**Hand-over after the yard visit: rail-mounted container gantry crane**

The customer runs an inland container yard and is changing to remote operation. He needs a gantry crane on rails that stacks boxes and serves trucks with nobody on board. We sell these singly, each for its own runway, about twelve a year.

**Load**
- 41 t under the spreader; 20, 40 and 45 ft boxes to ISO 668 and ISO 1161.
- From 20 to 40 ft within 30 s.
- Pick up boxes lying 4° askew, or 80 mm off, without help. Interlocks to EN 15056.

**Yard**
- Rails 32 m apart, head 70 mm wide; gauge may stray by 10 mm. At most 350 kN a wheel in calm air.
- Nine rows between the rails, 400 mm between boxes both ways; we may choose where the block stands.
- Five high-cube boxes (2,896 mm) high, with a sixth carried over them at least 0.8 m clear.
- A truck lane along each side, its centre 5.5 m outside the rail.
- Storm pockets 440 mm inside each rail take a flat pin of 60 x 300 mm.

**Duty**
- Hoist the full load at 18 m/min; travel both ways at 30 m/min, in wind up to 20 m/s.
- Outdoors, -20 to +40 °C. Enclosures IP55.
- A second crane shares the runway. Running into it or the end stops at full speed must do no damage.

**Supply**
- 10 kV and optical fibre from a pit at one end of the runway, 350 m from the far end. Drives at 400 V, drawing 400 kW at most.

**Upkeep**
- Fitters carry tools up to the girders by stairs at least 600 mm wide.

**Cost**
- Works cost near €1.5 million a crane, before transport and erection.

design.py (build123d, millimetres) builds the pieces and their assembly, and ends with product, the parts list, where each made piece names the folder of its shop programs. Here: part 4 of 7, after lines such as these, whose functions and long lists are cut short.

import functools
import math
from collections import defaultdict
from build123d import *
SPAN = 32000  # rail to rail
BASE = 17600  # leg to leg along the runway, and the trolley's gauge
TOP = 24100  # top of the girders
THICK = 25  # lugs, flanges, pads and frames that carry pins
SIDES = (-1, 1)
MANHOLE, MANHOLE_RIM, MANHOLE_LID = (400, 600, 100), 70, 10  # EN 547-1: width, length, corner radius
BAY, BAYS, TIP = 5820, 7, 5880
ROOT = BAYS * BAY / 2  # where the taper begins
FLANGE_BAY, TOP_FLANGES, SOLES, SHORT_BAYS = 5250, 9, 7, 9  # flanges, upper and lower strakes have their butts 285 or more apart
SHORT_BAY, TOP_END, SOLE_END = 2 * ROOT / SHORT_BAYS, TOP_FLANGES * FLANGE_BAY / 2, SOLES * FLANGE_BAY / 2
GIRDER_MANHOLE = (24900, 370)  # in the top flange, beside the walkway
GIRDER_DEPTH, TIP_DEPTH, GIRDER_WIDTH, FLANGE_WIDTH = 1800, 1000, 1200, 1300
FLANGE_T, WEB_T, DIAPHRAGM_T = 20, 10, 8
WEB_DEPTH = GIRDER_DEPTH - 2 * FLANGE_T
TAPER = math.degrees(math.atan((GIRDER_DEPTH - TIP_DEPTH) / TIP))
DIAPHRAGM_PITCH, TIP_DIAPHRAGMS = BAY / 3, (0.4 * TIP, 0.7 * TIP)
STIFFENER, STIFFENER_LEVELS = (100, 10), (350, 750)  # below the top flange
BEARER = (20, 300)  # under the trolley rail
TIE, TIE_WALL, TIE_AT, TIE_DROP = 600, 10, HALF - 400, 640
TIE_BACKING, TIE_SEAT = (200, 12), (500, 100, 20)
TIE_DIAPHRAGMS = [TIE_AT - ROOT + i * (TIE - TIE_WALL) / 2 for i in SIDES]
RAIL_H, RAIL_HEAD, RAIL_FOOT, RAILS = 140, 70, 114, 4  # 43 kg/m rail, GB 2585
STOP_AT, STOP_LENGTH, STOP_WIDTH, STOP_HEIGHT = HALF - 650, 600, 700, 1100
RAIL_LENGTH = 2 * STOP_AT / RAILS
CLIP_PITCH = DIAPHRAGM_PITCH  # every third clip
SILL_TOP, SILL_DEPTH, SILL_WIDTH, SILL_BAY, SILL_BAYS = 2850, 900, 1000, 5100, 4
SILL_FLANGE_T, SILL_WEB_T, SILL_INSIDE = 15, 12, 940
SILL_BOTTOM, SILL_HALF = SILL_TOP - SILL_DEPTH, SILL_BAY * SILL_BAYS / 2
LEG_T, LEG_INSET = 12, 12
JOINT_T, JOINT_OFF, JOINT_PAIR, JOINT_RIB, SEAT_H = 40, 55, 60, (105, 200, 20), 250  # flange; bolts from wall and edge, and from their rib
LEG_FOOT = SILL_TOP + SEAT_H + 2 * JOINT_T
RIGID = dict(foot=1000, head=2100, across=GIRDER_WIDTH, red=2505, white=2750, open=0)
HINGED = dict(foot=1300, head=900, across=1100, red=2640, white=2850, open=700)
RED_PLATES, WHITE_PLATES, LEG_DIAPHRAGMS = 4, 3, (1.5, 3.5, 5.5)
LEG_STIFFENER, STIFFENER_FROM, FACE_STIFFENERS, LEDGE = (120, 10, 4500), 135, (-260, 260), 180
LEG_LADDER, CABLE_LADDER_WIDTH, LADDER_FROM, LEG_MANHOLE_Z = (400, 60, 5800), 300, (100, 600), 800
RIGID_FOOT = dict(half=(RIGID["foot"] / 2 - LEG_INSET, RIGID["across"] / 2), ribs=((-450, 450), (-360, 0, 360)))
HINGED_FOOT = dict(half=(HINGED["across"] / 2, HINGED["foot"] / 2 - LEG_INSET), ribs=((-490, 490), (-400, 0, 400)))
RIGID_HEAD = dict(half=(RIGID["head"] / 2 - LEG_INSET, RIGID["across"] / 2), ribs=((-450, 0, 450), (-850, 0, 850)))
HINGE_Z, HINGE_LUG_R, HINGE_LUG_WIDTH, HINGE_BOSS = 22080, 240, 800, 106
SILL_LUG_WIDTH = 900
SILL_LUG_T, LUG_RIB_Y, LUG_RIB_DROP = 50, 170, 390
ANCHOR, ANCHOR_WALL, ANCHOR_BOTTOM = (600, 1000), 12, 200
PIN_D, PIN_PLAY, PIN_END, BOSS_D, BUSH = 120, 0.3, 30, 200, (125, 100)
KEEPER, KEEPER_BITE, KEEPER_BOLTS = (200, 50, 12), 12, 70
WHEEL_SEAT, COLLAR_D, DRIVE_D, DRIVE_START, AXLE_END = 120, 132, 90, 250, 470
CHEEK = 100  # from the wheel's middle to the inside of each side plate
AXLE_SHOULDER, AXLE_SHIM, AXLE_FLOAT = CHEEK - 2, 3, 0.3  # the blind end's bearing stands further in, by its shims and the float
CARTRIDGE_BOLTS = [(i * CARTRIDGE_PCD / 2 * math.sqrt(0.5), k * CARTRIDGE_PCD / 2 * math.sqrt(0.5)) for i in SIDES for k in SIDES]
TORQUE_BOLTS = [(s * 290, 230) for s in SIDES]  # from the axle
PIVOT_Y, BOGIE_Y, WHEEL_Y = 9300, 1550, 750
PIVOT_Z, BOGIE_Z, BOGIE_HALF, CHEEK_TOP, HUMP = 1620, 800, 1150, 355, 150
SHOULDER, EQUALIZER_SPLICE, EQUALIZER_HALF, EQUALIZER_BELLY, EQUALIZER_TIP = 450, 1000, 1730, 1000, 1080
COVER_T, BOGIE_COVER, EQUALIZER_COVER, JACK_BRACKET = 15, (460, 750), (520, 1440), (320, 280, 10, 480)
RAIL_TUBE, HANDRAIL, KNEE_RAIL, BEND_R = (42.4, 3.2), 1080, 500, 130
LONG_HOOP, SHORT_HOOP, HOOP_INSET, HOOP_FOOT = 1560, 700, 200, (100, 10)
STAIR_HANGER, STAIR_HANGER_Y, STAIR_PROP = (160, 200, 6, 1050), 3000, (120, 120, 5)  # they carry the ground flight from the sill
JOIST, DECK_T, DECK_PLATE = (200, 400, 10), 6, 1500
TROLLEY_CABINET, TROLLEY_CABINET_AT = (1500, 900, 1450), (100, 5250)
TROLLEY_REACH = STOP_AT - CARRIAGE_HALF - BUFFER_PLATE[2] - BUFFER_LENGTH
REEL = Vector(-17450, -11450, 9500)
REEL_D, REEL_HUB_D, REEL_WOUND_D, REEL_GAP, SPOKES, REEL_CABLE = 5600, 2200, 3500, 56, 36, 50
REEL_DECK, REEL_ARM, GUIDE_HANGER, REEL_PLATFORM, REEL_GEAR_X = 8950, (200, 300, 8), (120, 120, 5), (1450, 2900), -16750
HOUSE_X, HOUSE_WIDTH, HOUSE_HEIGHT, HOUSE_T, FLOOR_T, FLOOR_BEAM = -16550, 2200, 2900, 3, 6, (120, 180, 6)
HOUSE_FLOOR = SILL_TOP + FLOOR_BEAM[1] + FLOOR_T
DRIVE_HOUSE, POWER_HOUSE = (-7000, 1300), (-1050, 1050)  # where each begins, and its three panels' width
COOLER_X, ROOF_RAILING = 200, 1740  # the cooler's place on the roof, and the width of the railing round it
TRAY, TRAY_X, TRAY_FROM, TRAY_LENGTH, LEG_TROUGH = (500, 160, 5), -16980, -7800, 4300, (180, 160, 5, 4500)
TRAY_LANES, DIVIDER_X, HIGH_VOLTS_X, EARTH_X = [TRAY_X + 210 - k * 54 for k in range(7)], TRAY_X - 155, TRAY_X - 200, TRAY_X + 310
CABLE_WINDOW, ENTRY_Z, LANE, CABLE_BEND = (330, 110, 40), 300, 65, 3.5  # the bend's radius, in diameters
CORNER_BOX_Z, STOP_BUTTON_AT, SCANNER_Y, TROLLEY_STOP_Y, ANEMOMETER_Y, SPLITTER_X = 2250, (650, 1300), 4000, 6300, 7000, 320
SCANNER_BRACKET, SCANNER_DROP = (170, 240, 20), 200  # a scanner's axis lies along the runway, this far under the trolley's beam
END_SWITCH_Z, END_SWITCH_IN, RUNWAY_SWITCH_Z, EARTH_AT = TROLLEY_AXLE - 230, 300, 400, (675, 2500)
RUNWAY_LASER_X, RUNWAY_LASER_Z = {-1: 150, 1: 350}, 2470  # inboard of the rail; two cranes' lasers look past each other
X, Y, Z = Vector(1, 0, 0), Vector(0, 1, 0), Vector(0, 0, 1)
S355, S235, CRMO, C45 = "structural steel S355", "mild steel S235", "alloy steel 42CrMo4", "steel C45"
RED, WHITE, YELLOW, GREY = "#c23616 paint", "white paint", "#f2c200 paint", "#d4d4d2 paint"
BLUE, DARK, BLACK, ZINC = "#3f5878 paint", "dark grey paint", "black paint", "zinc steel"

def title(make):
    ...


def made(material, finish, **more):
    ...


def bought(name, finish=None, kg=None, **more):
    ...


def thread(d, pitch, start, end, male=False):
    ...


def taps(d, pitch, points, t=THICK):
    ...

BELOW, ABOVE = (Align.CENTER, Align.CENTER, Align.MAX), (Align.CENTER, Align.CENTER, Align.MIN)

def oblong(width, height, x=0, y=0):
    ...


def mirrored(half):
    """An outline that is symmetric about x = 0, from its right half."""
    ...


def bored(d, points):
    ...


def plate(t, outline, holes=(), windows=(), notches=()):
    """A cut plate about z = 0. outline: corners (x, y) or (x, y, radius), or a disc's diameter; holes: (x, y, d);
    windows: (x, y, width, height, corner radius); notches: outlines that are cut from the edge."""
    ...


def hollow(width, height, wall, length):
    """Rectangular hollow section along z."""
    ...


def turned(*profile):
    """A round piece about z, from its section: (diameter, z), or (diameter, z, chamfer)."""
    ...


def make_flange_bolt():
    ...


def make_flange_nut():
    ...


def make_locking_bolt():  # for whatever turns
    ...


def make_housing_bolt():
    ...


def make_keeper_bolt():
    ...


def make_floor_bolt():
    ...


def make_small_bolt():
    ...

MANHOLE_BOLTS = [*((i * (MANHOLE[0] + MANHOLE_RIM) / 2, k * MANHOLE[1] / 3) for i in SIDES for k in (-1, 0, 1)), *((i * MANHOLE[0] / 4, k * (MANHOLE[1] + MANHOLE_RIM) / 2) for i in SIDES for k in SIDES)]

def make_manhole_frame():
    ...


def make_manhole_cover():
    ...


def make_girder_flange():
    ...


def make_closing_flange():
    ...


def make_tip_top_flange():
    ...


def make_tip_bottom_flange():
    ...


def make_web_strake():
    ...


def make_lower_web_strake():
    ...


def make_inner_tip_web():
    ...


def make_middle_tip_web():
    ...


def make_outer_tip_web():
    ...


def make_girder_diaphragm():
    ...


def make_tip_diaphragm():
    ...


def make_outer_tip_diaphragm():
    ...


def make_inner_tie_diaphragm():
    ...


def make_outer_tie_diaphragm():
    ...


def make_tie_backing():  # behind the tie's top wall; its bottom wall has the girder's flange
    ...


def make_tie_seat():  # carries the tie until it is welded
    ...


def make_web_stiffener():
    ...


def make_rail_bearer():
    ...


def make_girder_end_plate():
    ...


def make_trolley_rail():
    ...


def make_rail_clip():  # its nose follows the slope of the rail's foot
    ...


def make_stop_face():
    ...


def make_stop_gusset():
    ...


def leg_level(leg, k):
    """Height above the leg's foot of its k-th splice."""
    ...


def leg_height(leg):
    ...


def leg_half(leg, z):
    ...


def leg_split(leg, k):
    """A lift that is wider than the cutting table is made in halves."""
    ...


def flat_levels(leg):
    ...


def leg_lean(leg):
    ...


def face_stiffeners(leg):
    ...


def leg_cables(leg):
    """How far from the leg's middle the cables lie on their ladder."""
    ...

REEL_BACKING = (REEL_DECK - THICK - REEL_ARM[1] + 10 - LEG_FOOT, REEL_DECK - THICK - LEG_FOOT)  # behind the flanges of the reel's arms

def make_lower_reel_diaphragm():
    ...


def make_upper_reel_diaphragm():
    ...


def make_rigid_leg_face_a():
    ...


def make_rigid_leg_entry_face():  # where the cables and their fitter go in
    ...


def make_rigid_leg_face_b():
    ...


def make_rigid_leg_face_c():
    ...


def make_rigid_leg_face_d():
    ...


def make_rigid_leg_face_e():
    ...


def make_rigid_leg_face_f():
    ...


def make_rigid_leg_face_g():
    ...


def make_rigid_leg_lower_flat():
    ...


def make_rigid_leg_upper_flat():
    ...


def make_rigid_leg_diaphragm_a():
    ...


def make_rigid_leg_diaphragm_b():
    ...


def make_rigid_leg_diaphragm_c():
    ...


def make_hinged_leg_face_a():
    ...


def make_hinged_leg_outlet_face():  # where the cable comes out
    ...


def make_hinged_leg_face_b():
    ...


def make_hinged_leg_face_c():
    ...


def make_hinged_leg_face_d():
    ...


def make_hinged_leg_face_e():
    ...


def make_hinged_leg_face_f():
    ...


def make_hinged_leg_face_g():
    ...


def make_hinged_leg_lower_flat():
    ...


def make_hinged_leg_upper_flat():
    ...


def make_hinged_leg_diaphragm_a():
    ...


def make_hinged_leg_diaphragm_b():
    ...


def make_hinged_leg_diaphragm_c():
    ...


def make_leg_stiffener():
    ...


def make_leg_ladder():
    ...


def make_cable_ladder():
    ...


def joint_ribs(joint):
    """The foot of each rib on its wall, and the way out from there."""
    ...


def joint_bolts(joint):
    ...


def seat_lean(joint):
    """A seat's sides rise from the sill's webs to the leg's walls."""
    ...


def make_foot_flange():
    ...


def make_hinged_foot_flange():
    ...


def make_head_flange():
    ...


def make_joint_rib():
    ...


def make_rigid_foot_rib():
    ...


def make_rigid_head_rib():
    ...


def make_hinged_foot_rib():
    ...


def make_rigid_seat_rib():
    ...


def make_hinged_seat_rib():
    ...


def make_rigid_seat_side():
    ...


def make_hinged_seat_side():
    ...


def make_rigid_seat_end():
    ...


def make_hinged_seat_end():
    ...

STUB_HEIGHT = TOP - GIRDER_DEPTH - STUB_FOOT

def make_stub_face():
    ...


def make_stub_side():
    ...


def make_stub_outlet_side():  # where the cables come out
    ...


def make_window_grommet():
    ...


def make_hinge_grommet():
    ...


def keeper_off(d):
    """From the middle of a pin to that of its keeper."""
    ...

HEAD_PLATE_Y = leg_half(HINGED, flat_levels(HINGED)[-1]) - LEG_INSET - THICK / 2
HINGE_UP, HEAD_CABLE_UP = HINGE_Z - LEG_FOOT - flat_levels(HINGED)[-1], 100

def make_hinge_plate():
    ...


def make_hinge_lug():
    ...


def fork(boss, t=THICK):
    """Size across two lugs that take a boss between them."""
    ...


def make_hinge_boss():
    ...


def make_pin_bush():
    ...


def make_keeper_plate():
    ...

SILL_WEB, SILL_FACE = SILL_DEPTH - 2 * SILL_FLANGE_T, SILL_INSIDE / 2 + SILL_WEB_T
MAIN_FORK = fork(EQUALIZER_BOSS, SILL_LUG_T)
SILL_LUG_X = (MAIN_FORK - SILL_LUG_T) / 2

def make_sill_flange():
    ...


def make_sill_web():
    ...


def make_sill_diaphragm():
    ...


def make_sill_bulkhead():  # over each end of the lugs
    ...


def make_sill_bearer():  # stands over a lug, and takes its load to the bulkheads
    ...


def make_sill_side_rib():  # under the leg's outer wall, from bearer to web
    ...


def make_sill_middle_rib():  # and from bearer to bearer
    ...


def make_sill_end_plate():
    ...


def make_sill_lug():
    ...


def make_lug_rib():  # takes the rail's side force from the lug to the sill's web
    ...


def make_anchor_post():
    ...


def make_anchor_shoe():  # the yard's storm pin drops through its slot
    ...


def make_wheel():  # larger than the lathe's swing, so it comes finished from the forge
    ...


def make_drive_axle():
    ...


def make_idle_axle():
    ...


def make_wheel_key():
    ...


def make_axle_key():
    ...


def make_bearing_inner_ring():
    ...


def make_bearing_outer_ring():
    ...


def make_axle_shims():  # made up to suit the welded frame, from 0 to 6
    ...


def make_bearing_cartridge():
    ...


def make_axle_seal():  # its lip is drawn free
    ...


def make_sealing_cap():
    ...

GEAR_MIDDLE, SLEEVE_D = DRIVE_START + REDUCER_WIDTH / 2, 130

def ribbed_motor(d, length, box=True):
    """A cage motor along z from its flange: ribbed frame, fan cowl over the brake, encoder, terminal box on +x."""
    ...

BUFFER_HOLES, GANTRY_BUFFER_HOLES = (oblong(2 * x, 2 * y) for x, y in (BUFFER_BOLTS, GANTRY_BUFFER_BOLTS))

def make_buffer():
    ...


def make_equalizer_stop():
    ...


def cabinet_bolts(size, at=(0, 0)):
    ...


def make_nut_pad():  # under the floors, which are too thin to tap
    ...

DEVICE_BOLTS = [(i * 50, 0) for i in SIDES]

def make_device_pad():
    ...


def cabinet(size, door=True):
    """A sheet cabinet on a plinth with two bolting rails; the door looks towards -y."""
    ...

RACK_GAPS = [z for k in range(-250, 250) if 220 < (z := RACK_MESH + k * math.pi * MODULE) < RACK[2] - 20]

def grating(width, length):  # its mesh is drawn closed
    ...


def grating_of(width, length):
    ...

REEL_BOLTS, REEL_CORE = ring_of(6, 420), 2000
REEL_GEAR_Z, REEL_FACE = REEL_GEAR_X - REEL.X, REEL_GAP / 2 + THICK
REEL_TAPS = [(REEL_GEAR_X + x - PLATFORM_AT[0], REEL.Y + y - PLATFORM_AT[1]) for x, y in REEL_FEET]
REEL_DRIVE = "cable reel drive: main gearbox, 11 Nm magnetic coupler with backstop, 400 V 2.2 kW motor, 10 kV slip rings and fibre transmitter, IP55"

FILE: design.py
@bought(REEL_DRIVE, "steel", 160, threads=[thread(20, 2.5, (x, y, REEL_FACE), (x, y, REEL_FACE + 40)) for x, y in REEL_BOLTS])
def make_reel_shaft():
    with BuildPart() as part:
        add(turned((100, REEL_FACE), (500, REEL_FACE, 2), (500, REEL_FACE + 40), (200, REEL_FACE + 40), (200, REEL_GEAR_Z + 100), (600, REEL_GEAR_Z + 100), (600, REEL_GEAR_Z + 200), (100, REEL_GEAR_Z + 200)))
        with Locations(*((x, y, REEL_FACE + 40) for x, y in REEL_BOLTS)):
            Hole(10, 40)
    return part.part


@bought(REEL_DRIVE, YELLOW, 130)
def make_slip_ring_housing():
    return turned((0, 0), (760, 0), (760, 30), (700, 30), (700, 480, 40), (340, 480), (340, 640, 20), (0, 640))


@bought(REEL_DRIVE, YELLOW, 95)
def make_reel_motor():
    """Secondary gearbox, coupler guard and motor, one above the other."""
    with BuildPart() as part:
        add(turned((0, 0), (360, 0), (360, 260), (460, 260), (460, 290), (420, 290), (420, 680), (0, 680)))
        with Locations((0, 0, 680)):
            add(ribbed_motor(420, 660))
    return part.part


@made(S355, YELLOW)
def make_reel_arm():
    return hollow(*REEL_ARM, REEL_PLATFORM[1] - 20)


@made(S355, YELLOW, threads=taps(20, 2.5, REEL_TAPS))
def make_reel_platform():
    half, long = REEL_PLATFORM[0] / 2, REEL_PLATFORM[1] / 2
    return plate(THICK, [(-half, -long, 60), (half, -long, 60), (half, long), (-200, long), (-half, 0)], bored(20, REEL_TAPS))


GUIDE_Y, GUIDE_Z, GUIDE_ARM_Z = REEL.Y + (REEL_WOUND_D - REEL_CABLE) / 2, 1100, 2500
GUIDE_ARM_LENGTH = -REEL.X - SPAN / 2 - SILL_FACE - 110


@made(S355, RED)
def make_guide_arm():
    return hollow(*REEL_ARM, GUIDE_ARM_LENGTH)


@made(S355, RED)
def make_guide_hanger():
    return hollow(*GUIDE_HANGER, GUIDE_ARM_Z - REEL_ARM[1] / 2 - GUIDE_Z + 300)


@bought("two-way cable roller guide with slack and over-pull switches, 24 V, IP55", YELLOW, 120, material=S235)
def make_cable_guide():
    """x along the runway, y up."""
    with BuildPart() as part:
        for side in SIDES:
            with BuildSketch(Plane.XY.offset(side * 100)):
                Polygon(*mirrored([(750, -750), (750, -600), (200, 0)]), align=None)
            extrude(amount=side * 10)
        with Locations(*((i * (640 - 560 * math.cos(math.radians(a))), -150 - 560 * math.sin(math.radians(a))) for i in SIDES for a in (0, 30, 60, 88))):
            Cylinder(35, 200)
    return part.part


# ======== Electrical houses. Floor and roof plates lie with x across the house

HOUSE_POST, END_PANEL = (60, 60, 4), HOUSE_WIDTH / 2 - HOUSE_T
INVERTER, SWITCHGEAR, COOLER = (600, 600, 2100), (950, 900, 2000), (1700, 1000, 2150)
CABINET_X, SWITCHGEAR_X, FLOOR_HOLE, TRANSIT = 600, 450, (TRAY_X - HOUSE_X + 45, 0, TRAY[0] + 100, 560, 20), (137, 40)  # a transit's depth, and that of its seals
DRIVE_BAYS, POWER_BAYS = ([start + (k + 0.5) * panel for k in range(3)] for start, panel in (DRIVE_HOUSE, POWER_HOUSE))
# The cables that pass the floors: x, y, diameter
PASSAGES = {"reel motor": (TRAY_LANES[2], DRIVE_BAYS[0] - 240, 16), "cable guide": (TRAY_LANES[1], DRIVE_BAYS[0] - 200, 12), "auxiliary in": (TRAY_LANES[4], DRIVE_BAYS[0] - 150, 24),
            "trolley": (TRAY_LANES[3], DRIVE_BAYS[0] - 70, 48), "left gantry": (TRAY_LANES[0], DRIVE_BAYS[0] + 150, 44),
            "right gantry": (TRAY_LANES[0], DRIVE_BAYS[1] - 150, 44), "near hoist": (TRAY_LANES[1], DRIVE_BAYS[1] + 150, 48), "far hoist": (TRAY_LANES[2], DRIVE_BAYS[2] - 150, 48),
            **{f"supply in {k}": (TRAY_LANES[5 + k], DRIVE_BAYS[2] + 120 + 80 * k, 48) for k in range(2)}, **{f"supply out {k}": (TRAY_LANES[5 + k], POWER_BAYS[0] - 80 * k, 48) for k in range(2)},
            "10 kV": (HIGH_VOLTS_X, POWER_BAYS[1], REEL_CABLE), "earth": (EARTH_X, EARTH_AT[0], 16), "auxiliary out": (TRAY_LANES[4], POWER_BAYS[1] + 150, 24)}


def floor_holes(size, x, places):
    return [(x + v, y + u) for y in places for u, v in cabinet_bolts(size)]


INVERTERS_Y = (-310, 310)
DRIVE_HOLES, POWER_HOLES = floor_holes(INVERTER, CABINET_X, INVERTERS_Y), floor_holes(SWITCHGEAR, SWITCHGEAR_X, (0,))
COOLER_HOLES = [(COOLER_X + i * (COOLER[1] / 2 + 30), COOLER[0] / 2 - 110 - DRIVE_HOUSE[1]) for i in SIDES]
AISLE_FROM, DRIVE_AISLE, POWER_AISLE, AISLE_Z = -1030, 1270, 970, 125
PORCH, LADDER = (1200, POWER_HOUSE[0] - DRIVE_HOUSE[0] - 3 * DRIVE_HOUSE[1]), (480, 400, 280)  # ladder: width, foot, pitch of rungs
DOOR, VENT, VENT_Z, HOOD = (1000, 2200), (560, 560, 20), 2420, (680, 720, 250)  # any cabinet passes the door
HOOD_BOLTS = oblong(VENT[0] + 60, VENT[1] + 60, 0, VENT_Z)


@made(S235, RED)
def make_floor_beam():
    return hollow(*FLOOR_BEAM, HOUSE_WIDTH)


@made(S235, GREY)
def make_drive_house_floor():
    return plate(FLOOR_T, oblong(HOUSE_WIDTH, DRIVE_HOUSE[1]), bored(13.5, DRIVE_HOLES), [FLOOR_HOLE])


@made(S235, GREY)
def make_power_house_floor():
    return plate(FLOOR_T, oblong(HOUSE_WIDTH, POWER_HOUSE[1]), bored(13.5, POWER_HOLES), [FLOOR_HOLE])


def transit(bay):
    """Closes a floor's opening from below; its rubber modules are drawn in one with its frame"""
    (x, _, wide, long, radius), (deep, seals) = FLOOR_HOLE, TRANSIT
    with BuildPart() as part:
        with BuildSketch():
            with Locations((x, 0)):
                RectangleRounded(wide + 12, long + 12, radius + 6)
        extrude(amount=-deep)
        with BuildSketch():
            with Locations((x, 0)):
                RectangleRounded(wide, long, radius)
        extrude(amount=seals - deep, mode=Mode.SUBTRACT)
        for u, v, d in (passage for passage in PASSAGES.values() if abs(passage[1] - bay) < long / 2):
            with Locations((u - HOUSE_X, v - bay)):
                Hole(d / 2)
    return part.part


def transit_for(cables):
    return bought(f"weld-in cable transit 600 x 560, IP66, {cables}", GREY, 30, material=S235)


@transit_for("for five cables")
def make_control_transit():
    return transit(DRIVE_BAYS[0])


@transit_for("for cables of 44 and 48")
def make_inverter_transit():
    return transit(DRIVE_BAYS[1])


@transit_for("for three cables of 48")
def make_supply_transit():
    return transit(DRIVE_BAYS[2])


@transit_for("for two cables of 48")
def make_outgoing_transit():
    return transit(POWER_BAYS[0])


@transit_for("for cables of 16, 24 and 50")
def make_incoming_transit():
    return transit(POWER_BAYS[1])


@transit_for("blank")
def make_blank_transit():
    return transit(POWER_BAYS[2])


@made(S235, GREY)
def make_house_post():
    return hollow(*HOUSE_POST, HOUSE_HEIGHT)


@made(S235, GREY)
def make_roof_beam():
    return hollow(*HOUSE_POST, HOUSE_WIDTH - 2 * (HOUSE_T + HOUSE_POST[0]))


def raised_floor(width, panel):
    """Covers the floor's opening and the cables that cross the aisle."""
    with BuildPart() as part:
        with Locations((0, 0, AISLE_Z)):
            Box(width, panel - 10, 25, align=BELOW)
        with GridLocations(width - 30, panel - 200, 2, 2):
            Box(30, 30, AISLE_Z, align=ABOVE)
    return part.part


@bought("raised floor panel 1270 x 1290 on four pedestals", DARK, 55, material=S235)
def make_drive_aisle():
    return raised_floor(DRIVE_AISLE, DRIVE_HOUSE[1])


@bought("raised floor panel 970 x 1040 on four pedestals", DARK, 35, material=S235)
def make_power_aisle():
    return raised_floor(POWER_AISLE, POWER_HOUSE[1])


@grating_of(PORCH[0], PORCH[1] - 20)
def make_porch_grating():  # between the two doors
    return grating(PORCH[0], PORCH[1] - 20)


@bought("fixed steel ladder ISO 14122-4, 480 wide, with walk-through stiles", GREY, 45, material=S235)
def make_porch_ladder():
    width, foot, pitch = LADDER
    with BuildPart() as part:
        with Locations(*((-30, k * width / 2, foot) for k in SIDES)):
            Box(60, 10, HOUSE_FLOOR + HANDRAIL - foot, align=ABOVE)
        with Locations(*(Plane((-30, 0, z), z_dir=Y) for z in range(HOUSE_FLOOR, foot, -pitch))):
            Cylinder(12.5, width)
    return part.part


@made(S235, GREY)
def make_drive_house_wall():
    return plate(HOUSE_T, oblong(DRIVE_HOUSE[1], HOUSE_HEIGHT, 0, HOUSE_HEIGHT / 2))


@made(S235, GREY)
def make_power_house_wall():
    return plate(HOUSE_T, oblong(POWER_HOUSE[1], HOUSE_HEIGHT, 0, HOUSE_HEIGHT / 2))


@made(S235, GREY)
def make_house_end_wall():
    return plate(HOUSE_T, oblong(END_PANEL, HOUSE_HEIGHT, 0, HOUSE_HEIGHT / 2))


@made(S235, GREY)
def make_vented_end_wall():
    return plate(HOUSE_T, oblong(END_PANEL, HOUSE_HEIGHT, 0, HOUSE_HEIGHT / 2), bored(13.5, HOOD_BOLTS), [(0, VENT_Z, *VENT)])


def rain_hood():
    """Open only downwards; the filter mat in its frame is left out"""
    wide, high, deep = HOOD
    with BuildPart() as part:
        for wall, mode in ((0, Mode.ADD), (3, Mode.SUBTRACT)):
            with BuildSketch(Plane((0, VENT_Z, 0), x_dir=Y, z_dir=X)):
                Polygon((-high / 2, 10 * wall), (high / 2 - 4 * wall, 10 * wall), (high / 2 - 70 - wall, deep - wall), (-high / 2, deep - wall), align=None)
            extrude(amount=wide / 2 - wall, both=True, mode=mode)
        with Locations((0, VENT_Z)):
            Box(*VENT[:2], 30, align=ABOVE, mode=Mode.SUBTRACT)
        with Locations(*HOOD_BOLTS):
            Cylinder(6, 26, align=ABOVE, mode=Mode.SUBTRACT)
    return part.part


HOOD_THREADS = [thread(12, 1.75, (x, y, 0), (x, y, 26)) for x, y in HOOD_BOLTS]


@bought("outlet filter with rain hood and gasket, IP55", GREY, 14, material=S235, threads=HOOD_THREADS)
def make_outlet_filter():
    return rain_hood()


@bought("filter fan 400 V 550 W, 2400 m3/h, with rain hood and gasket, IP55", GREY, 24, material=S235, threads=HOOD_THREADS)
def make_filter_fan():  # takes the transformers' 8 kW away with a rise of 10 K
    with BuildPart() as part:
        add(rain_hood())
        with Locations((0, VENT_Z)):
            Cylinder(70, 120, align=ABOVE)
            Box(VENT[0], 20, 10, align=ABOVE)
            Box(20, VENT[1], 10, align=ABOVE)
    return part.part


@bought("insulated steel door set with frame, seals and top light, 1097 x 2900", "#b4b4b2 paint", 105, material=S235)
def make_house_door():
    with BuildPart() as part:
        Box(END_PANEL, HOUSE_HEIGHT, HOUSE_T, align=(Align.CENTER, Align.MIN, Align.CENTER))
        with Locations((0, AISLE_Z, 0)):
            Box(*DOOR, 40, align=(Align.CENTER, Align.MIN, Align.MIN))
        with Locations((DOOR[0] / 2 - 90, 1050, 40)):
            Box(120, 24, 45, align=ABOVE)
    return part.part


@made(S235, GREY)
def make_drive_house_roof():
    return plate(FLOOR_T, oblong(HOUSE_WIDTH + 40, DRIVE_HOUSE[1]), bored(13.5, COOLER_HOLES))


@made(S235, GREY)
def make_hoop_foot():  # spreads a push on the railing over the thin roof
    return plate(HOOP_FOOT[1], [(*p, 10) for p in oblong(HOOP_FOOT[0], HOOP_FOOT[0])])


@made(S235, GREY)
def make_cooler_roof():  # with the cooler's duct
    return plate(FLOOR_T, oblong(HOUSE_WIDTH + 40, DRIVE_HOUSE[1]), windows=[(COOLER_X, 0, 800, 900, 40)])


@made(S235, GREY)
def make_power_house_roof():
    return plate(FLOOR_T, oblong(HOUSE_WIDTH + 40, POWER_HOUSE[1]))


@bought("roof air conditioner 400 V 12 kW, with emergency braking resistor, IP55", GREY, 620)
def make_roof_cooler():
    with BuildPart() as part:
        add(cabinet(COOLER))
        with Locations(*((i * 400, 0, COOLER[2]) for i in SIDES)):
            Cylinder(330, 50, align=ABOVE)
    return part.part


@bought("regenerative supply unit 400 V 400 kW, 650 V DC bus, with main contactor", GREY, 620)
def make_supply_cabinet():
    return cabinet(INVERTER)


@bought("crane inverter cabinet 200 kW 370 A, safe torque off and brake output", GREY, 380)
def make_inverter_cabinet():
    return cabinet(INVERTER)


@bought("control cabinet: safety PLC, stop relays, 24 V 40 A supply, fibre switch, 30 kW trolley inverter", GREY, 300)
def make_control_cabinet():
    return cabinet(INVERTER)


@bought("10 kV switchgear panel, 630 A breaker with earthing switch", GREY, 650)
def make_switchgear():
    return cabinet(SWITCHGEAR)


@bought("dry resin transformer 10 kV / 400 V, 500 kVA, enclosed", GREY, 1750)
def make_drive_transformer():
    return cabinet(SWITCHGEAR)


@bought("dry resin transformer 10 kV / 400 V, 63 kVA, enclosed", GREY, 620)
def make_auxiliary_transformer():
    return cabinet(SWITCHGEAR)


@bought("trolley cabinet IP55: terminals, brake contactors, remote I/O, 24 V supply", WHITE, 420)
def make_trolley_cabinet():
    return cabinet(TROLLEY_CABINET)


# ======== Sensors and stop buttons, each on a welded pad

def device(*profile):
    with BuildPart() as part:
        with BuildSketch():
            RectangleRounded(130, 60, 8)
            with GridLocations(100, 0, 2, 1):
                Circle(6.75, mode=Mode.SUBTRACT)
        extrude(amount=8)
        add(turned((0, 8), *profile, (0, profile[-1][1])))
    return part.part


@bought("emergency stop station, two channels, 24 V, IP66", YELLOW, 0.6)
def make_stop_button():
    return device((60, 8), (60, 70, 4), (24, 70), (24, 85), (44, 85), (44, 100, 5))


@bought("2D laser scanner, 24 V, IP67", BLUE, 3.7)
def make_laser_scanner():  # its fan stands upright, and sweeps the stacks and the truck lanes below
    return device((60, 8), (60, 90), (150, 90), (150, 230), (110, 300))


@bought("laser distance sensor, range 50 m, two switching outputs, 24 V, IP67", BLUE, 0.8)
def make_distance_laser():  # looks along the runway
    return device((60, 8), (60, 140, 4))


@made(S235, RED, threads=taps(12, 1.75, DEVICE_BOLTS, SCANNER_BRACKET[2]))
def make_scanner_bracket():  # hangs on edge under the trolley's beam
    wide, high, t = SCANNER_BRACKET
    return plate(t, mirrored([(wide / 2, SCANNER_DROP - high, 10), (wide / 2, SCANNER_DROP)]), bored(12, DEVICE_BOLTS))


@bought("cup anemometer on its mast, 24 V, IP55", "aluminium", 1.5)
def make_anemometer():
    return device((30, 8), (30, 300), (60, 300), (60, 360), (180, 370), (180, 400))


@bought("distribution box IP67, 24 V, two M12 power and two M12 signal sockets, keyed", YELLOW, 0.4)
def make_splitter_box():
    return device((60, 8), (60, 70, 4))


@bought("two-channel magnetic limit switch, range 50, 24 V, IP67", YELLOW, 0.8)
def make_end_switch():
    return device((60, 8), (60, 180, 4))


@bought("actuating magnet on its post", DARK, 0.9)
def make_end_magnet():
    return device((30, 8), (30, 90), (60, 90), (60, 120, 2))


@bought("earthing terminal M16", "brass", 0.7)
def make_earth_terminal():
    return device((40, 8), (40, 40, 2))


TERMINAL_BOX, TERMINAL_UP = (300, 260, 160), 150


@bought("terminal box IP66, 400 V 200 A, with four motor protection switches", RED, 9)
def make_terminal_box():
    with BuildPart() as part:
        add(device((60, 8), (60, 60)))
        with Locations((0, TERMINAL_UP, 8)):
            Box(*TERMINAL_BOX, align=ABOVE)
        with Locations((0, 30, 8)):
            Box(60, 60, 52, align=ABOVE)
    return part.part


# ======== Putting it together

PLACES = defaultdict(list)  # piece -> the place of each copy
COPIES = {}  # copy -> (piece, place, body, box)
JOINS, JOINTS, STOPS, COUPLES, DRIVES, SPRINGS, CABLES = [], [], [], [], [], [], []


@functools.cache
def corners_of(make):
    box = make().bounding_box()
    return [(x, y, z) for x in (box.min.X, box.max.X) for y in (box.min.Y, box.max.Y) for z in (box.min.Z, box.max.Z)]


def box_round(points):
    return [min(p[k] for p in points) for k in range(3)], [max(p[k] for p in points) for k in range(3)]


@functools.cache
def solid_of(copy):
    make, place, *_ = COPIES[copy]
    return place * make()


def meet(a, b, seam=0):
    """Whether two copies touch; with seam, over a strip at least that long."""
    (low_a, high_a), (low_b, high_b) = COPIES[a][3], COPIES[b][3]
    if any(low_a[k] > high_b[k] + 0.6 or low_b[k] > high_a[k] + 0.6 for k in range(3)):
        return False
    shared = sorted(min(high_a[k], high_b[k]) - max(low_a[k], low_b[k]) for k in range(3))
    return (not seam or shared[2] > seam and shared[1] > 2) and solid_of(a).distance_to(solid_of(b)) < 0.6


def listed(vector, digits=4):
    return [round(v, digits) + 0.0 for v in vector]


class Unit:
    """A sub-assembly, built aside in the order written. Its pieces are placed from its origin, along its own axes,
    which are mirrored for the other side of the crane."""

    def __init__(self, name, body="frame", origin=(0, 0, 0), axes=(X, Y, Z)):
        self.name, self.body, self.origin, self.axes = name, body, Vector(origin), axes
        self.steps, self.copies, self.steel = [], [], []

    def way(self, vector):
        return sum((axis * v for axis, v in zip(self.axes, vector)), Vector())

    def point(self, point):
        return self.origin + self.way(point)

    def inner(self, name, origin=(0, 0, 0), axes=(X, Y, Z), body=None):
        return Unit(f"{self.name} {name}", body or self.body, self.point(origin), [self.way(axis) for axis in axes])

    def beside(self, origin=(0, 0, 0), axes=(X, Y, Z), body=None):
        """The same unit, measured from another origin."""
        other = self.inner("", origin, axes, body)
        other.name, other.steps, other.copies, other.steel = self.name, self.steps, self.copies, self.steel
        return other

    def place(self, make, point, x=None, y=None, z=None, body=None):
        """Two of the piece's axes are given; the piece is symmetric along the third."""
        x, y, z = (axis and self.way(axis).normalized() for axis in (x, y, z))
        if z is None:
            x, y = x or self.way(X), y or self.way(Y)
            z = x.cross(y)
        elif x is None:
            x = y.cross(z) if y else Plane((0, 0, 0), z_dir=z).x_dir
        origin, y = self.point(point), z.cross(x)
        PLACES[make].append(Plane(origin, x_dir=x, z_dir=z).location)
        copy = f"{title(make)}-{len(PLACES[make])}"
        box = box_round([tuple(origin + x * a + y * b + z * c) for a, b, c in corners_of(make)])
        if min(max(map(abs, axis)) for axis in (x, z)) < 1 - 1e-9:
            leaning = (PLACES[make][-1] * make()).bounding_box()
            box = list(leaning.min), list(leaning.max)
        COPIES[copy] = make, PLACES[make][-1], body or self.body, box
        return copy

    def step(self, copies, way, travel=None, **more):
        way = self.way(way).normalized()
        size = max(sum(abs(w) * (b - a) for w, a, b in zip(way, *COPIES[copy][3])) for copy in copies)
        self.steps.append({"put": copies, "from": listed(way, 7), "travel": travel or round(min(size + 30, 400)), **more})
        self.copies += copies
        return copies

    def put(self, make, points, way, travel=None, **axes):
        """Copies that come from one side: in one step, or one by one if they touch."""
        copies = [self.place(make, point, **axes) for point in points]
        for batch in [[copy] for copy in copies] if any(meet(a, b) for a, b in zip(copies, copies[1:])) else [copies]:
            self.step(batch, way, travel)
        return copies

    def weld(self, make, points, way, travel=None, but=(), **axes):
        """As put; each copy is MAG welded to the steel that it meets, but for copies that touch only along an edge."""
        copies = self.put(make, points, way, travel, **axes)
        for copy in copies:
            JOINS.extend([copy, other, "weld"] for other in self.steel if other not in but and meet(copy, other, 15))
            self.steel.append(copy)
        return copies

    def fit(self, unit, way, travel, welded=False, but=()):
        self.steps += [{"group": unit.name, "steps": unit.steps}, {"put": ["@" + unit.name], "from": listed(self.way(way).normalized()), "travel": travel}]
        self.copies += unit.copies
        if welded:
            JOINS.extend([a, b, "weld"] for a in unit.steel for b in self.steel if b not in but and meet(a, b, 15))
        if unit.body == self.body:
            self.steel += unit.steel

    def bolt(self, make, points, way):
        """Bolts whose heads bear at the points and look along way."""
        return self.put(make, points, way, z=way)

    def sink_bolts(self, make, points, *moves):
        """Bolts that come in from the side. moves: the way out of each, from its point."""
        for point in points:
            path = [self.way(move(Vector(point))) for move in moves]
            self.copies.append(self.place(make, point, z=moves[0](Vector(point))))
            self.steps.append({"put": self.copies[-1:], "path": [listed(move) for move in path]})

    def nutted(self, make, point, holes, axes=(X, Y, Z)):
        """A floor plate, with a tapped pad under each of its holes."""
        aside = self.inner(f"{title(make).lower()} {len(PLACES[make]) + 1}", point, axes)
        aside.weld(make, [(0, 0, 0)], Z)
        aside.weld(make_nut_pad, [(x, y, -DECK_T / 2 - 10) for x, y in holes], -Z)
        self.fit(aside, Z, 100, welded=True)

    def press(self, make, point, way, into, **axes):
        copy, = self.put(make, [point], way, **{"z": way, **axes})
        join("press", (copy, into))
        return copy

    def bushed(self, boss, point, length, make=make_pin_bush, bush=BUSH):
        for u in SIDES:
            self.press(make, Vector(point) + X * (u * (length - bush[1] - 6) / 2), u * X, boss)

    def unit_of(self, way, travel, *parts):
        """The parts of one bought unit, which go in together: (piece, point, axes)."""
        return self.step([self.place(make, point, **axes) for make, point, axes in parts], way, travel)

    def ribs(self, joint, z, up, makes):
        """The ribs on the back of a flange. makes: those for the walls that look along x and along y."""
        for at, out in joint_ribs(joint):
            self.weld(makes[out.X == 0], [at + Z * z], out, x=out, y=up)

    def bolt_through(self, joint, point, room=60):
        """The bolts of two flanges, whose top is at the point. room: from how far below the nuts come."""
        heads = [Vector(point) + Vector(*bolt) for bolt in joint_bolts(joint)]
        self.bolt(make_flange_bolt, heads, Z)
        self.put(make_flange_nut, [head - Z * (2 * JOINT_T) for head in heads], -Z, room, z=-Z)

    def manhole(self, point, normal, along):
        point, across = Vector(point), along.cross(normal)
        self.weld(make_manhole_frame, [point + normal * (THICK / 2)], normal, y=along, z=normal)
        self.put(make_manhole_cover, [point + normal * (THICK + MANHOLE_LID / 2)], normal, y=along, z=normal)
        self.bolt(make_floor_bolt, [point + normal * (THICK + MANHOLE_LID) + across * u + along * v for u, v in MANHOLE_BOLTS], normal)

    def pin(self, make, point, way, grip, keeper=-Z, body=None, d=PIN_D):
        """A pin driven in against way, with its keeper plate on that lug."""
        face = Vector(point) + way * (grip / 2) + keeper * keeper_off(d)
        across, rest = way.cross(keeper), self.beside(body=body)
        pin, = rest.put(make, [point], way, grip + 60, x=keeper, z=way)
        rest.put(make_keeper_plate, [face + way * (KEEPER[2] / 2)], keeper, 30, x=across, z=way)
        rest.bolt(make_keeper_bolt, [face + way * KEEPER[2] + across * (s * KEEPER_BOLTS) for s in SIDES], way)
        return pin

    def lay(self, d, start, *moves, finish="black rubber"):
        """A cable. Each move gives the coordinates that change, with r for a wider bend there, or names the body that holds it from there on."""
        at, body, corners, radii = dict(zip("xyz", start)), self.body, [], []
        for move in ({}, *moves):
            if isinstance(move, str):
                body = move
            else:
                at |= move
                radii.append(at.pop("r", CABLE_BEND * d))
                corners.append((body, self.point(at.values())))
        ways = [(b - a).normalized() for (_, a), (_, b) in zip(corners, corners[1:])]
        through = [[corners[0][0], listed(corners[0][1]), listed(ways[0])]]
        for (body, point), radius, before, after in zip(corners[1:], radii[1:], ways, ways[1:]):
            reach = max(radius * math.tan(math.radians(before.get_angle(after)) / 2), d)
            through += [[body, listed(point - before * reach), listed(before)], [body, listed(point + after * reach), listed(after)]]
        CABLES.append({"d": d, "finish": finish, "through": [*through, [corners[-1][0], listed(corners[-1][1]), listed(ways[-1])]]})
        return CABLES[-1]["through"]

    def joint(self, name, kind, moves, point, axis, on=None, **more):
        JOINTS.append({"name": name, "type": kind, "on": on or self.body, "moves": moves, "at": listed(self.point(point)), "axis": listed(axis), **more})


def join(kind, *pairs):
    JOINS.extend([a, b, kind] for a, b in pairs)


def side_name(i=0, s=0):
    return " ".join(word for word in (("", "far", "near")[s], ("", "right", "left")[i]) if word)


def mount(unit, make, point, normal, up, pad=make_device_pad):
    """A device on a welded pad."""
    point, along = Vector(point), up.cross(normal)
    unit.weld(pad, [point + normal * 10], normal, x=along, z=normal)
    unit.put(make, [point + normal * 20], normal, y=up, z=normal)
    unit.bolt(make_small_bolt, [point + normal * 28 + along * x for x, _ in DEVICE_BOLTS], normal)

def build_girder(s):
    """Welded upside down on its top flange. Its own y points outboard."""
    girder = Unit(side_name(s=s) + " girder", origin=(0, s * BASE / 2, TOP), axes=(X, s * Y, Z))
    bays, web, under = [k * BAY - ROOT for k in range(BAYS)], (GIRDER_WIDTH - WEB_T) / 2, -FLANGE_T
    tips = [girder.beside((i * ROOT, 0, 0), (i * X, Y, Z)) for i in SIDES]
    short_bays = [k * SHORT_BAY - ROOT for k in range(SHORT_BAYS)]
    girder.weld(make_girder_flange, [(k * FLANGE_BAY - TOP_END, 0, under / 2) for k in range(TOP_FLANGES)], -Z, x=Z, z=X)
    for tip in tips:
        tip.weld(make_tip_top_flange, [(TOP_END - ROOT, 0, under / 2)], -Z, x=X, y=Y)
    girder.weld(make_rail_bearer, [(k * BAY - ROOT - BAY, 0, under - BEARER[1] / 2) for k in range(BAYS + 2)], -Z, x=Y, z=X)
    stub_side = RIGID["head"] / 2 - LEG_INSET - LEG_T / 2
    stations = [(k + 0.5) * DIAPHRAGM_PITCH - ROOT for k in range(3 * BAYS)]
    stations += [SPAN / 2, *(x for i in SIDES for x in (SPAN / 2 + i * 300, i * stub_side - SPAN / 2, i * (ROOT - 50)))]  # over the hinge lugs, the stub and the knuckles
    girder.weld(make_girder_diaphragm, [(x, 0, under) for x in stations], -Z, x=Y, y=Z)
    for tip in tips:
        for make, x in zip((make_tip_diaphragm, make_outer_tip_diaphragm, make_inner_tie_diaphragm, make_outer_tie_diaphragm), (*TIP_DIAPHRAGMS, *TIE_DIAPHRAGMS)):
            tip.weld(make, [(x, 0, under)], -Z, x=Y, y=Z)
        tip.weld(make_tie_backing, [(TIE_AT - ROOT, (WEB_T + TIE_BACKING[0]) / 2 - web, (TIE - TIE_WALL) / 2 - TIE_DROP)], -Y)
    strakes = []
    for v in SIDES:
        for level in STIFFENER_LEVELS:
            girder.weld(make_web_stiffener, [(x, v * (web - WEB_T / 2 - STIFFENER[0] / 2), under - level) for x in short_bays], v * Y, x=Y, z=X)
        for make, row, starts in ((make_web_strake, 0.25, bays), (make_lower_web_strake, 0.75, short_bays)):
            strakes += girder.weld(make, [(x, v * web, under - row * WEB_DEPTH) for x in starts], v * Y, 100, x=Y, z=X)
        for tip in tips:
            for make in (make_inner_tip_web, make_middle_tip_web, make_outer_tip_web):
                tip.weld(make, [(0, v * web, under)], v * Y, 100, x=X, y=Z)
    girder.soles = girder.weld(make_girder_flange, [(k * FLANGE_BAY - SOLE_END, 0, FLANGE_T / 2 - GIRDER_DEPTH) for k in range(SOLES)], -Z, x=Z, z=X)
    slope = math.radians(TAPER)
    for tip in tips:
        tip.weld(make_closing_flange, [(SOLE_END - ROOT, 0, FLANGE_T / 2 - GIRDER_DEPTH)], -Z, x=Z, z=X)
        start = (0, 0, under - WEB_DEPTH - FLANGE_T / 2 / math.cos(slope))
        tip.weld(make_tip_bottom_flange, [start], -Z, but=strakes, x=Vector(-math.sin(slope), 0, math.cos(slope)), z=Vector(math.cos(slope), 0, math.sin(slope)))
        tip.weld(make_girder_end_plate, [(TIP + WEB_T / 2, 0, -TIP_DEPTH / 2)], X, x=Y, y=Z)
        tip.weld(make_tie_seat, [(TIE_AT - ROOT, -(GIRDER_WIDTH + TIE_SEAT[1]) / 2, -TIE_DROP - (TIE + TIE_SEAT[2]) / 2)], -Y)
        tip.manhole((GIRDER_MANHOLE[0] - ROOT, GIRDER_MANHOLE[1], 0), Z, X)

    stub, middle, sides = girder.beside((-SPAN / 2, 0, -GIRDER_DEPTH)), -STUB_HEIGHT / 2, []
    for i in SIDES:
        sides += stub.weld(make_stub_outlet_side if i < 0 < s else make_stub_side, [(i * stub_side, 0, middle)], -Z, x=Y, y=Z)
    stub.weld(make_stub_face, [(0, v * (GIRDER_WIDTH - LEG_T) / 2, middle) for v in SIDES], -Z, x=X, y=Z)
    stub.weld(make_head_flange, [(0, 0, -STUB_HEIGHT - JOINT_T / 2)], -Z)
    stub.ribs(RIGID_HEAD, -STUB_HEIGHT, Z, (make_joint_rib, make_joint_rib))
    if s > 0:
        stub.press(make_window_grommet, (-stub_side - LEG_T / 2, leg_cables(RIGID), middle), -X, sides[0], x=Z)
    for k in SIDES:
        lugs = [(SPAN / 2, v * (HEAD_PLATE_Y + k * (fork(HINGE_BOSS) - THICK) / 2), HINGE_Z - TOP) for v in SIDES]
        girder.weld(make_hinge_lug, lugs, -Z, x=X, y=Z)

    girder.rails = girder.put(make_trolley_rail, [((k - RAILS / 2) * RAIL_LENGTH, 0, 0) for k in range(RAILS)], Z, y=Z, z=X)
    count = int(RAILS * RAIL_LENGTH / 2 / CLIP_PITCH)
    for v in SIDES:
        girder.weld(make_rail_clip, [((k + 0.5) * CLIP_PITCH, v * RAIL_FOOT / 2, 0) for k in range(-count, count)], v * Y, x=v * Y, y=Z)
    girder.stops = []
    for tip in tips:
        girder.stops += tip.weld(make_stop_face, [(STOP_AT - ROOT + 10, 0, 0)], Z, x=Y, y=Z)
        tip.weld(make_stop_gusset, [(STOP_AT - ROOT + 20, v * 250, 0) for v in (-1, 0, 1)], Z, x=X, y=Z)
    if s > 0:
        for i in SIDES:
            mount(girder, make_end_magnet, (i * (TROLLEY_REACH - 400), -END_SWITCH_IN, 0), Z, Y)
    return girder


def build_leg(i, s, body):
    """Its own x is the way in which it tapers."""
    if i < 0:
        leg, axes = RIGID, (X, Y, Z)
        faces = make_rigid_leg_face_a, make_rigid_leg_face_b, make_rigid_leg_face_c, make_rigid_leg_face_d, make_rigid_leg_face_e, make_rigid_leg_face_f, make_rigid_leg_face_g
        flats, diaphragms = (make_rigid_leg_lower_flat, make_rigid_leg_upper_flat), (make_rigid_leg_diaphragm_a, make_rigid_leg_diaphragm_b, make_rigid_leg_diaphragm_c)
    else:
        leg, axes = HINGED, (Y, X, Z)
        faces = make_hinged_leg_face_a, make_hinged_leg_face_b, make_hinged_leg_face_c, make_hinged_leg_face_d, make_hinged_leg_face_e, make_hinged_leg_face_f, make_hinged_leg_face_g
        flats, diaphragms = (make_hinged_leg_lower_flat, make_hinged_leg_upper_flat), (make_hinged_leg_diaphragm_a, make_hinged_leg_diaphragm_b, make_hinged_leg_diaphragm_c)
    unit, lean = Unit(side_name(i, s) + " leg", body, (i * SPAN / 2, s * BASE / 2, LEG_FOOT), axes), leg_lean(leg)

    def lay_face(v):
        pierced = make_rigid_leg_entry_face if i < 0 else make_hinged_leg_outlet_face
        for k, make in enumerate([pierced, *faces[1:]] if v < 0 < s else faces):
            for u in SIDES if leg_split(leg, k) else (1,):
                unit.tops[v], = unit.weld(make, [(0, v * (leg["across"] - LEG_T) / 2, leg_level(leg, k))], -Y, x=u * X, y=Z)
            if make is pierced:
                unit.press(make_window_grommet, (0, -leg["across"] / 2, ENTRY_Z), -Y, unit.tops[v], x=X)
                unit.manhole((0, -leg["across"] / 2, LEG_MANHOLE_Z), -Y, Z)

    def stiffen_face(v):
        for x in face_stiffeners(leg):
            unit.weld(make_leg_stiffener, [(x, v * (inside - high / 2), z) for z in lifts], -Y, x=Y, z=Z)

    def along_flat(u):
        """The leg measured from the inside of a flat: x outwards, z up its slope."""
        return unit.beside((u * (leg["foot"] / 2 - LEG_INSET - LEG_T), 0, 0), (Vector(u * math.cos(lean), 0, -math.sin(lean)), Y, Vector(u * math.sin(lean), 0, math.cos(lean))))

    unit.tops, bosses, inside, (high, _, length) = {}, [], leg["across"] / 2 - LEG_T, LEG_STIFFENER
    lifts = [STIFFENER_FROM + k * length for k in range(4 if leg is RIGID else 2)]
    lay_face(1)
    stiffen_face(1)
    for make, k in zip(diaphragms, LEG_DIAPHRAGMS):
        unit.weld(make, [(0, 0, leg_level(leg, k))], -Y)
    if i < 0 and s < 0:
        for make, z in zip((make_lower_reel_diaphragm, make_upper_reel_diaphragm), REEL_BACKING):
            unit.weld(make, [(0, 0, z)], -Y)
    if s > 0:
        for k in (2, 1, 0):
            z = k * LEG_LADDER[2]
            along_flat(1).weld(make_leg_ladder, [(-LEDGE * math.cos(lean) - DIAPHRAGM_T * abs(math.sin(lean)) - 0.01, 0, LADDER_FROM[0] + z)], -Z, LADDER_FROM[0] + z + LEG_LADDER[2], y=-X, z=Z)
            unit.weld(make_cable_ladder, [(0, inside - LEDGE, LADDER_FROM[1] + z)], -Z, LADDER_FROM[1] + z + LEG_LADDER[2], y=-Y, z=Z)
    stiffen_face(-1)
    for u in SIDES:
        along_flat(u).weld(make_leg_stiffener, [(-high / 2, 0, z) for z in lifts], X, x=X, z=Z)
        for k, z in enumerate(flat_levels(leg)[:-1]):
            start = (u * (leg_half(leg, z) - LEG_INSET - LEG_T / 2), 0, z)
            unit.weld(flats[k // 2], [start], u * X, x=Vector(u * math.cos(lean), 0, -math.sin(lean)), z=Vector(u * math.sin(lean), 0, math.cos(lean)))
    if leg is HINGED:
        top = flat_levels(leg)[-1]
        heads = unit.weld(make_hinge_plate, [(u * HEAD_PLATE_Y, 0, top) for u in SIDES], Z, x=Y, y=Z)
        if s > 0:
            unit.press(make_hinge_grommet, (HEAD_PLATE_Y + THICK / 2, 0, top + HEAD_CABLE_UP), X, heads[1])
        for u in SIDES:
            bosses += unit.weld(make_hinge_boss, [(u * HEAD_PLATE_Y, 0, top + HINGE_UP)], u * X, z=X)
    lay_face(-1)
    foot = unit.beside(axes=axes)  # along the crane's axes again
    foot.weld(make_foot_flange if leg is RIGID else make_hinged_foot_flange, [(0, 0, -JOINT_T / 2)], -Z)
    if leg is RIGID:
        foot.ribs(RIGID_FOOT, 0, Z, (make_rigid_foot_rib, make_joint_rib))
        foot.weld(make_head_flange, [(0, 0, leg_height(leg) + JOINT_T / 2)], Z)
        foot.ribs(RIGID_HEAD, leg_height(leg), -Z, (make_rigid_head_rib, make_joint_rib))
    else:
        foot.ribs(HINGED_FOOT, 0, Z, (make_joint_rib, make_hinged_foot_rib))
    for u, boss in zip(SIDES, bosses):
        unit.press(make_pin_bush, (u * HEAD_PLATE_Y, 0, HINGE_Z - LEG_FOOT), u * X, boss)
    return unit


def build_sill(i, body):
    """Its own x points outboard."""
    sill = Unit(side_name(i) + " sill", body, (i * SPAN / 2, 0, 0), (i * X, Y, Z))
    bays, middle = [k * SILL_BAY - SILL_HALF for k in range(SILL_BAYS)], SILL_TOP - SILL_DEPTH / 2
    sill.weld(make_sill_flange, [(0, y, SILL_BOTTOM + SILL_FLANGE_T / 2) for y in bays], Z, x=Z, z=Y)
    joint, flange, side, end, rib = ((RIGID_FOOT, make_foot_flange, make_rigid_seat_side, make_rigid_seat_end, make_rigid_seat_rib) if i < 0 else
                                     (HINGED_FOOT, make_hinged_foot_flange, make_hinged_seat_side, make_hinged_seat_end, make_hinged_seat_rib))
    stations, wall, lean = (ANCHOR[1] / 2, STAIR_HANGER_Y, 5600), joint["half"][1] - LEG_T / 2, seat_lean(joint)
    lugs = [(u * SILL_LUG_X, s * PIVOT_Y) for s in SIDES for u in SIDES]
    sill.weld(make_sill_diaphragm, [(0, s * y, middle) for s in SIDES for y in stations], Z, x=X, y=Z)
    sill.weld(make_sill_bearer, [(*lug, middle) for lug in lugs], Z, x=Y, y=Z)
    sill.weld(make_sill_middle_rib, [(0, s * (BASE / 2 + wall), middle) for s in SIDES], Z, SILL_DEPTH, x=X, y=Z)
    sill.weld(make_sill_side_rib, [(u * (SILL_INSIDE / 2 + SILL_LUG_X + THICK / 2) / 2, s * (BASE / 2 + wall), middle) for s in SIDES for u in SIDES], Z, SILL_DEPTH, x=X, y=Z)
    sill.weld(make_sill_bulkhead, [(0, s * y, middle) for s in SIDES for y in (BASE / 2 - wall, PIVOT_Y - SILL_LUG_WIDTH / 2, PIVOT_Y + SILL_LUG_WIDTH / 2)], Z, x=X, y=Z)
    for u in SIDES:
        sill.weld(make_sill_web, [(u * (SILL_INSIDE + SILL_WEB_T) / 2, y, middle) for y in bays], u * X, x=X, z=Y)
    sill.weld(make_sill_flange, [(0, y, SILL_TOP - SILL_FLANGE_T / 2) for y in bays], Z, x=Z, z=Y)
    for s in SIDES:
        sill.weld(make_sill_end_plate, [(0, s * (SILL_HALF + SILL_WEB_T / 2), middle)], s * Y, x=X, y=Z)
        seat = sill.beside((0, s * BASE / 2, SILL_TOP))
        for u in SIDES:
            seat.weld(side, [(u * (SILL_FACE - LEG_T / 2 / math.cos(lean)), 0, 0)], Z, x=Vector(u * math.cos(lean), 0, -math.sin(lean)), z=Vector(u * math.sin(lean), 0, math.cos(lean)))
        for v in SIDES:
            seat.weld(end, [(0, v * wall, 0)], v * Y, x=X, y=Z)
        seat.weld(flange, [(0, 0, SEAT_H + JOINT_T / 2)], Z)
        seat.ribs(joint, SEAT_H, -Z, (rib, make_joint_rib))
    sill.weld(make_sill_lug, [(*lug, PIVOT_Z) for lug in lugs], -Z, x=Y, y=Z)
    for u in SIDES:
        sill.weld(make_lug_rib, [(u * MAIN_FORK / 2, s * PIVOT_Y + v * LUG_RIB_Y, SILL_BOTTOM) for s in SIDES for v in SIDES], u * X, x=u * X, y=Z)
    sill.stops = {(s, v): sill.weld(make_equalizer_stop, [(0, s * PIVOT_Y + v * SHOULDER, SILL_BOTTOM - COVER_T / 2)], -Z, 400)[0] for s in SIDES for v in SIDES}
    sill.weld(make_anchor_post, [(0, 0, ANCHOR_BOTTOM)], -Z, x=X, z=Z)
    sill.weld(make_anchor_shoe, [(0, 0, ANCHOR_BOTTOM - THICK / 2)], -Z, 100, x=-X, y=Y)
    for s in SIDES:
        mount(sill, make_terminal_box, (-SILL_FACE, s * PIVOT_Y, CORNER_BOX_Z), -X, Z)
    if i < 0:
        mount(sill, make_end_switch, (-ANCHOR[0] / 2, 0, RUNWAY_SWITCH_Z), -X, Z)  # its magnets are the yard's
        mount(sill, make_earth_terminal, (SILL_FACE, *EARTH_AT), X, Z)
        for s in SIDES:  # their targets at the runway's ends are the yard's
            mount(sill, make_distance_laser, (-RUNWAY_LASER_X[s], s * (SILL_HALF + SILL_WEB_T), RUNWAY_LASER_Z), s * Y, Z)
    return sill


TRAVEL_DRIVE = {"rated": 6000, "peak": 12000, "speed": 98, "brake": True}  # 72 Nm x 89 x 0.94; 30.9 m/min


def fit_bearing(unit, way, journal, turning, inset=0):
    """A bearing pressed on its journal."""
    inner, _ = unit.unit_of(way, 120, (make_bearing_inner_ring, way * -inset, dict(z=way, body=turning)), (make_bearing_outer_ring, way * -inset, dict(z=way)))
    join("press", (inner, journal))


def fit_cartridge(unit, way, journal, turning, blind):
    fit_bearing(unit, way, journal, turning, AXLE_SHIM if blind else 0)
    if blind:
        unit.put(make_axle_shims, [(0, 0, 0)], way, z=way)
    cartridge, = unit.put(make_bearing_cartridge, [(0, 0, 0)], way, x=Y, z=way)
    unit.bolt(make_housing_bolt, [way * (CHEEK + 2 * THICK) + Vector(0, *bolt) for bolt in CARTRIDGE_BOLTS], way)
    return cartridge


def fit_wheel(frame, name, point, axis, drive=None):
    """A wheel set, lifted into its frame. The frame's x points to the drive's side."""
    unit, aside = frame.beside(point), frame.inner(name, point, body=name)
    axle, = aside.put(make_drive_axle if drive else make_idle_axle, [(0, 0, 0)], X, x=Z, z=X)
    if drive:
        aside.press(make_wheel_key, (0, 0, 0), Z, axle, x=Z, z=X)
    wheel = aside.press(make_wheel, (0, 0, 0), X, axle, x=Z, travel=600)
    unit.fit(aside, -Z, 700)
    cartridges = [fit_cartridge(unit, u * X, axle, name, u < 0) for u in SIDES]
    unit.press(make_sealing_cap, (0, 0, 0), -X, cartridges[0])
    unit.press(make_axle_seal if drive else make_sealing_cap, (0, 0, 0), X, cartridges[1], travel=320)
    unit.joint(name, "hinge", name, (0, 0, 0), axis)
    if drive:
        reducer, motor, output, (top, *_) = drive
        unit.press(make_axle_key, (0, 0, 0), Z, axle, x=Z, z=X, body=name)
        parts = unit.unit_of(X, 380, (reducer, (0, 0, 0), dict(y=Z, z=X)), (motor, (GEAR_MIDDLE, 0, top), dict(x=Y * -point[1], z=Z)), (output, (0, 0, 0), dict(x=Z, z=X, body=name)))
        unit.beside(body=name).put(make_locking_bolt, [(AXLE_END + THICK, 0, 0)], X, 260, z=X)
        unit.bolt(make_housing_bolt, [(CHEEK + 2 * THICK, *bolt) for bolt in TORQUE_BOLTS], X)
        DRIVES.append({"joint": name, "by": [parts[1], parts[2]], **TRAVEL_DRIVE})
    return wheel


def fit_buffer(unit, point, way, make=make_buffer, holes=BUFFER_HOLES):
    copy, = unit.put(make, [point], way, y=Z, z=way)
    unit.bolt(make_keeper_bolt, [Vector(point) + way * 15 + way.cross(Z) * u + Z * v for u, v in holes], way)
    return copy
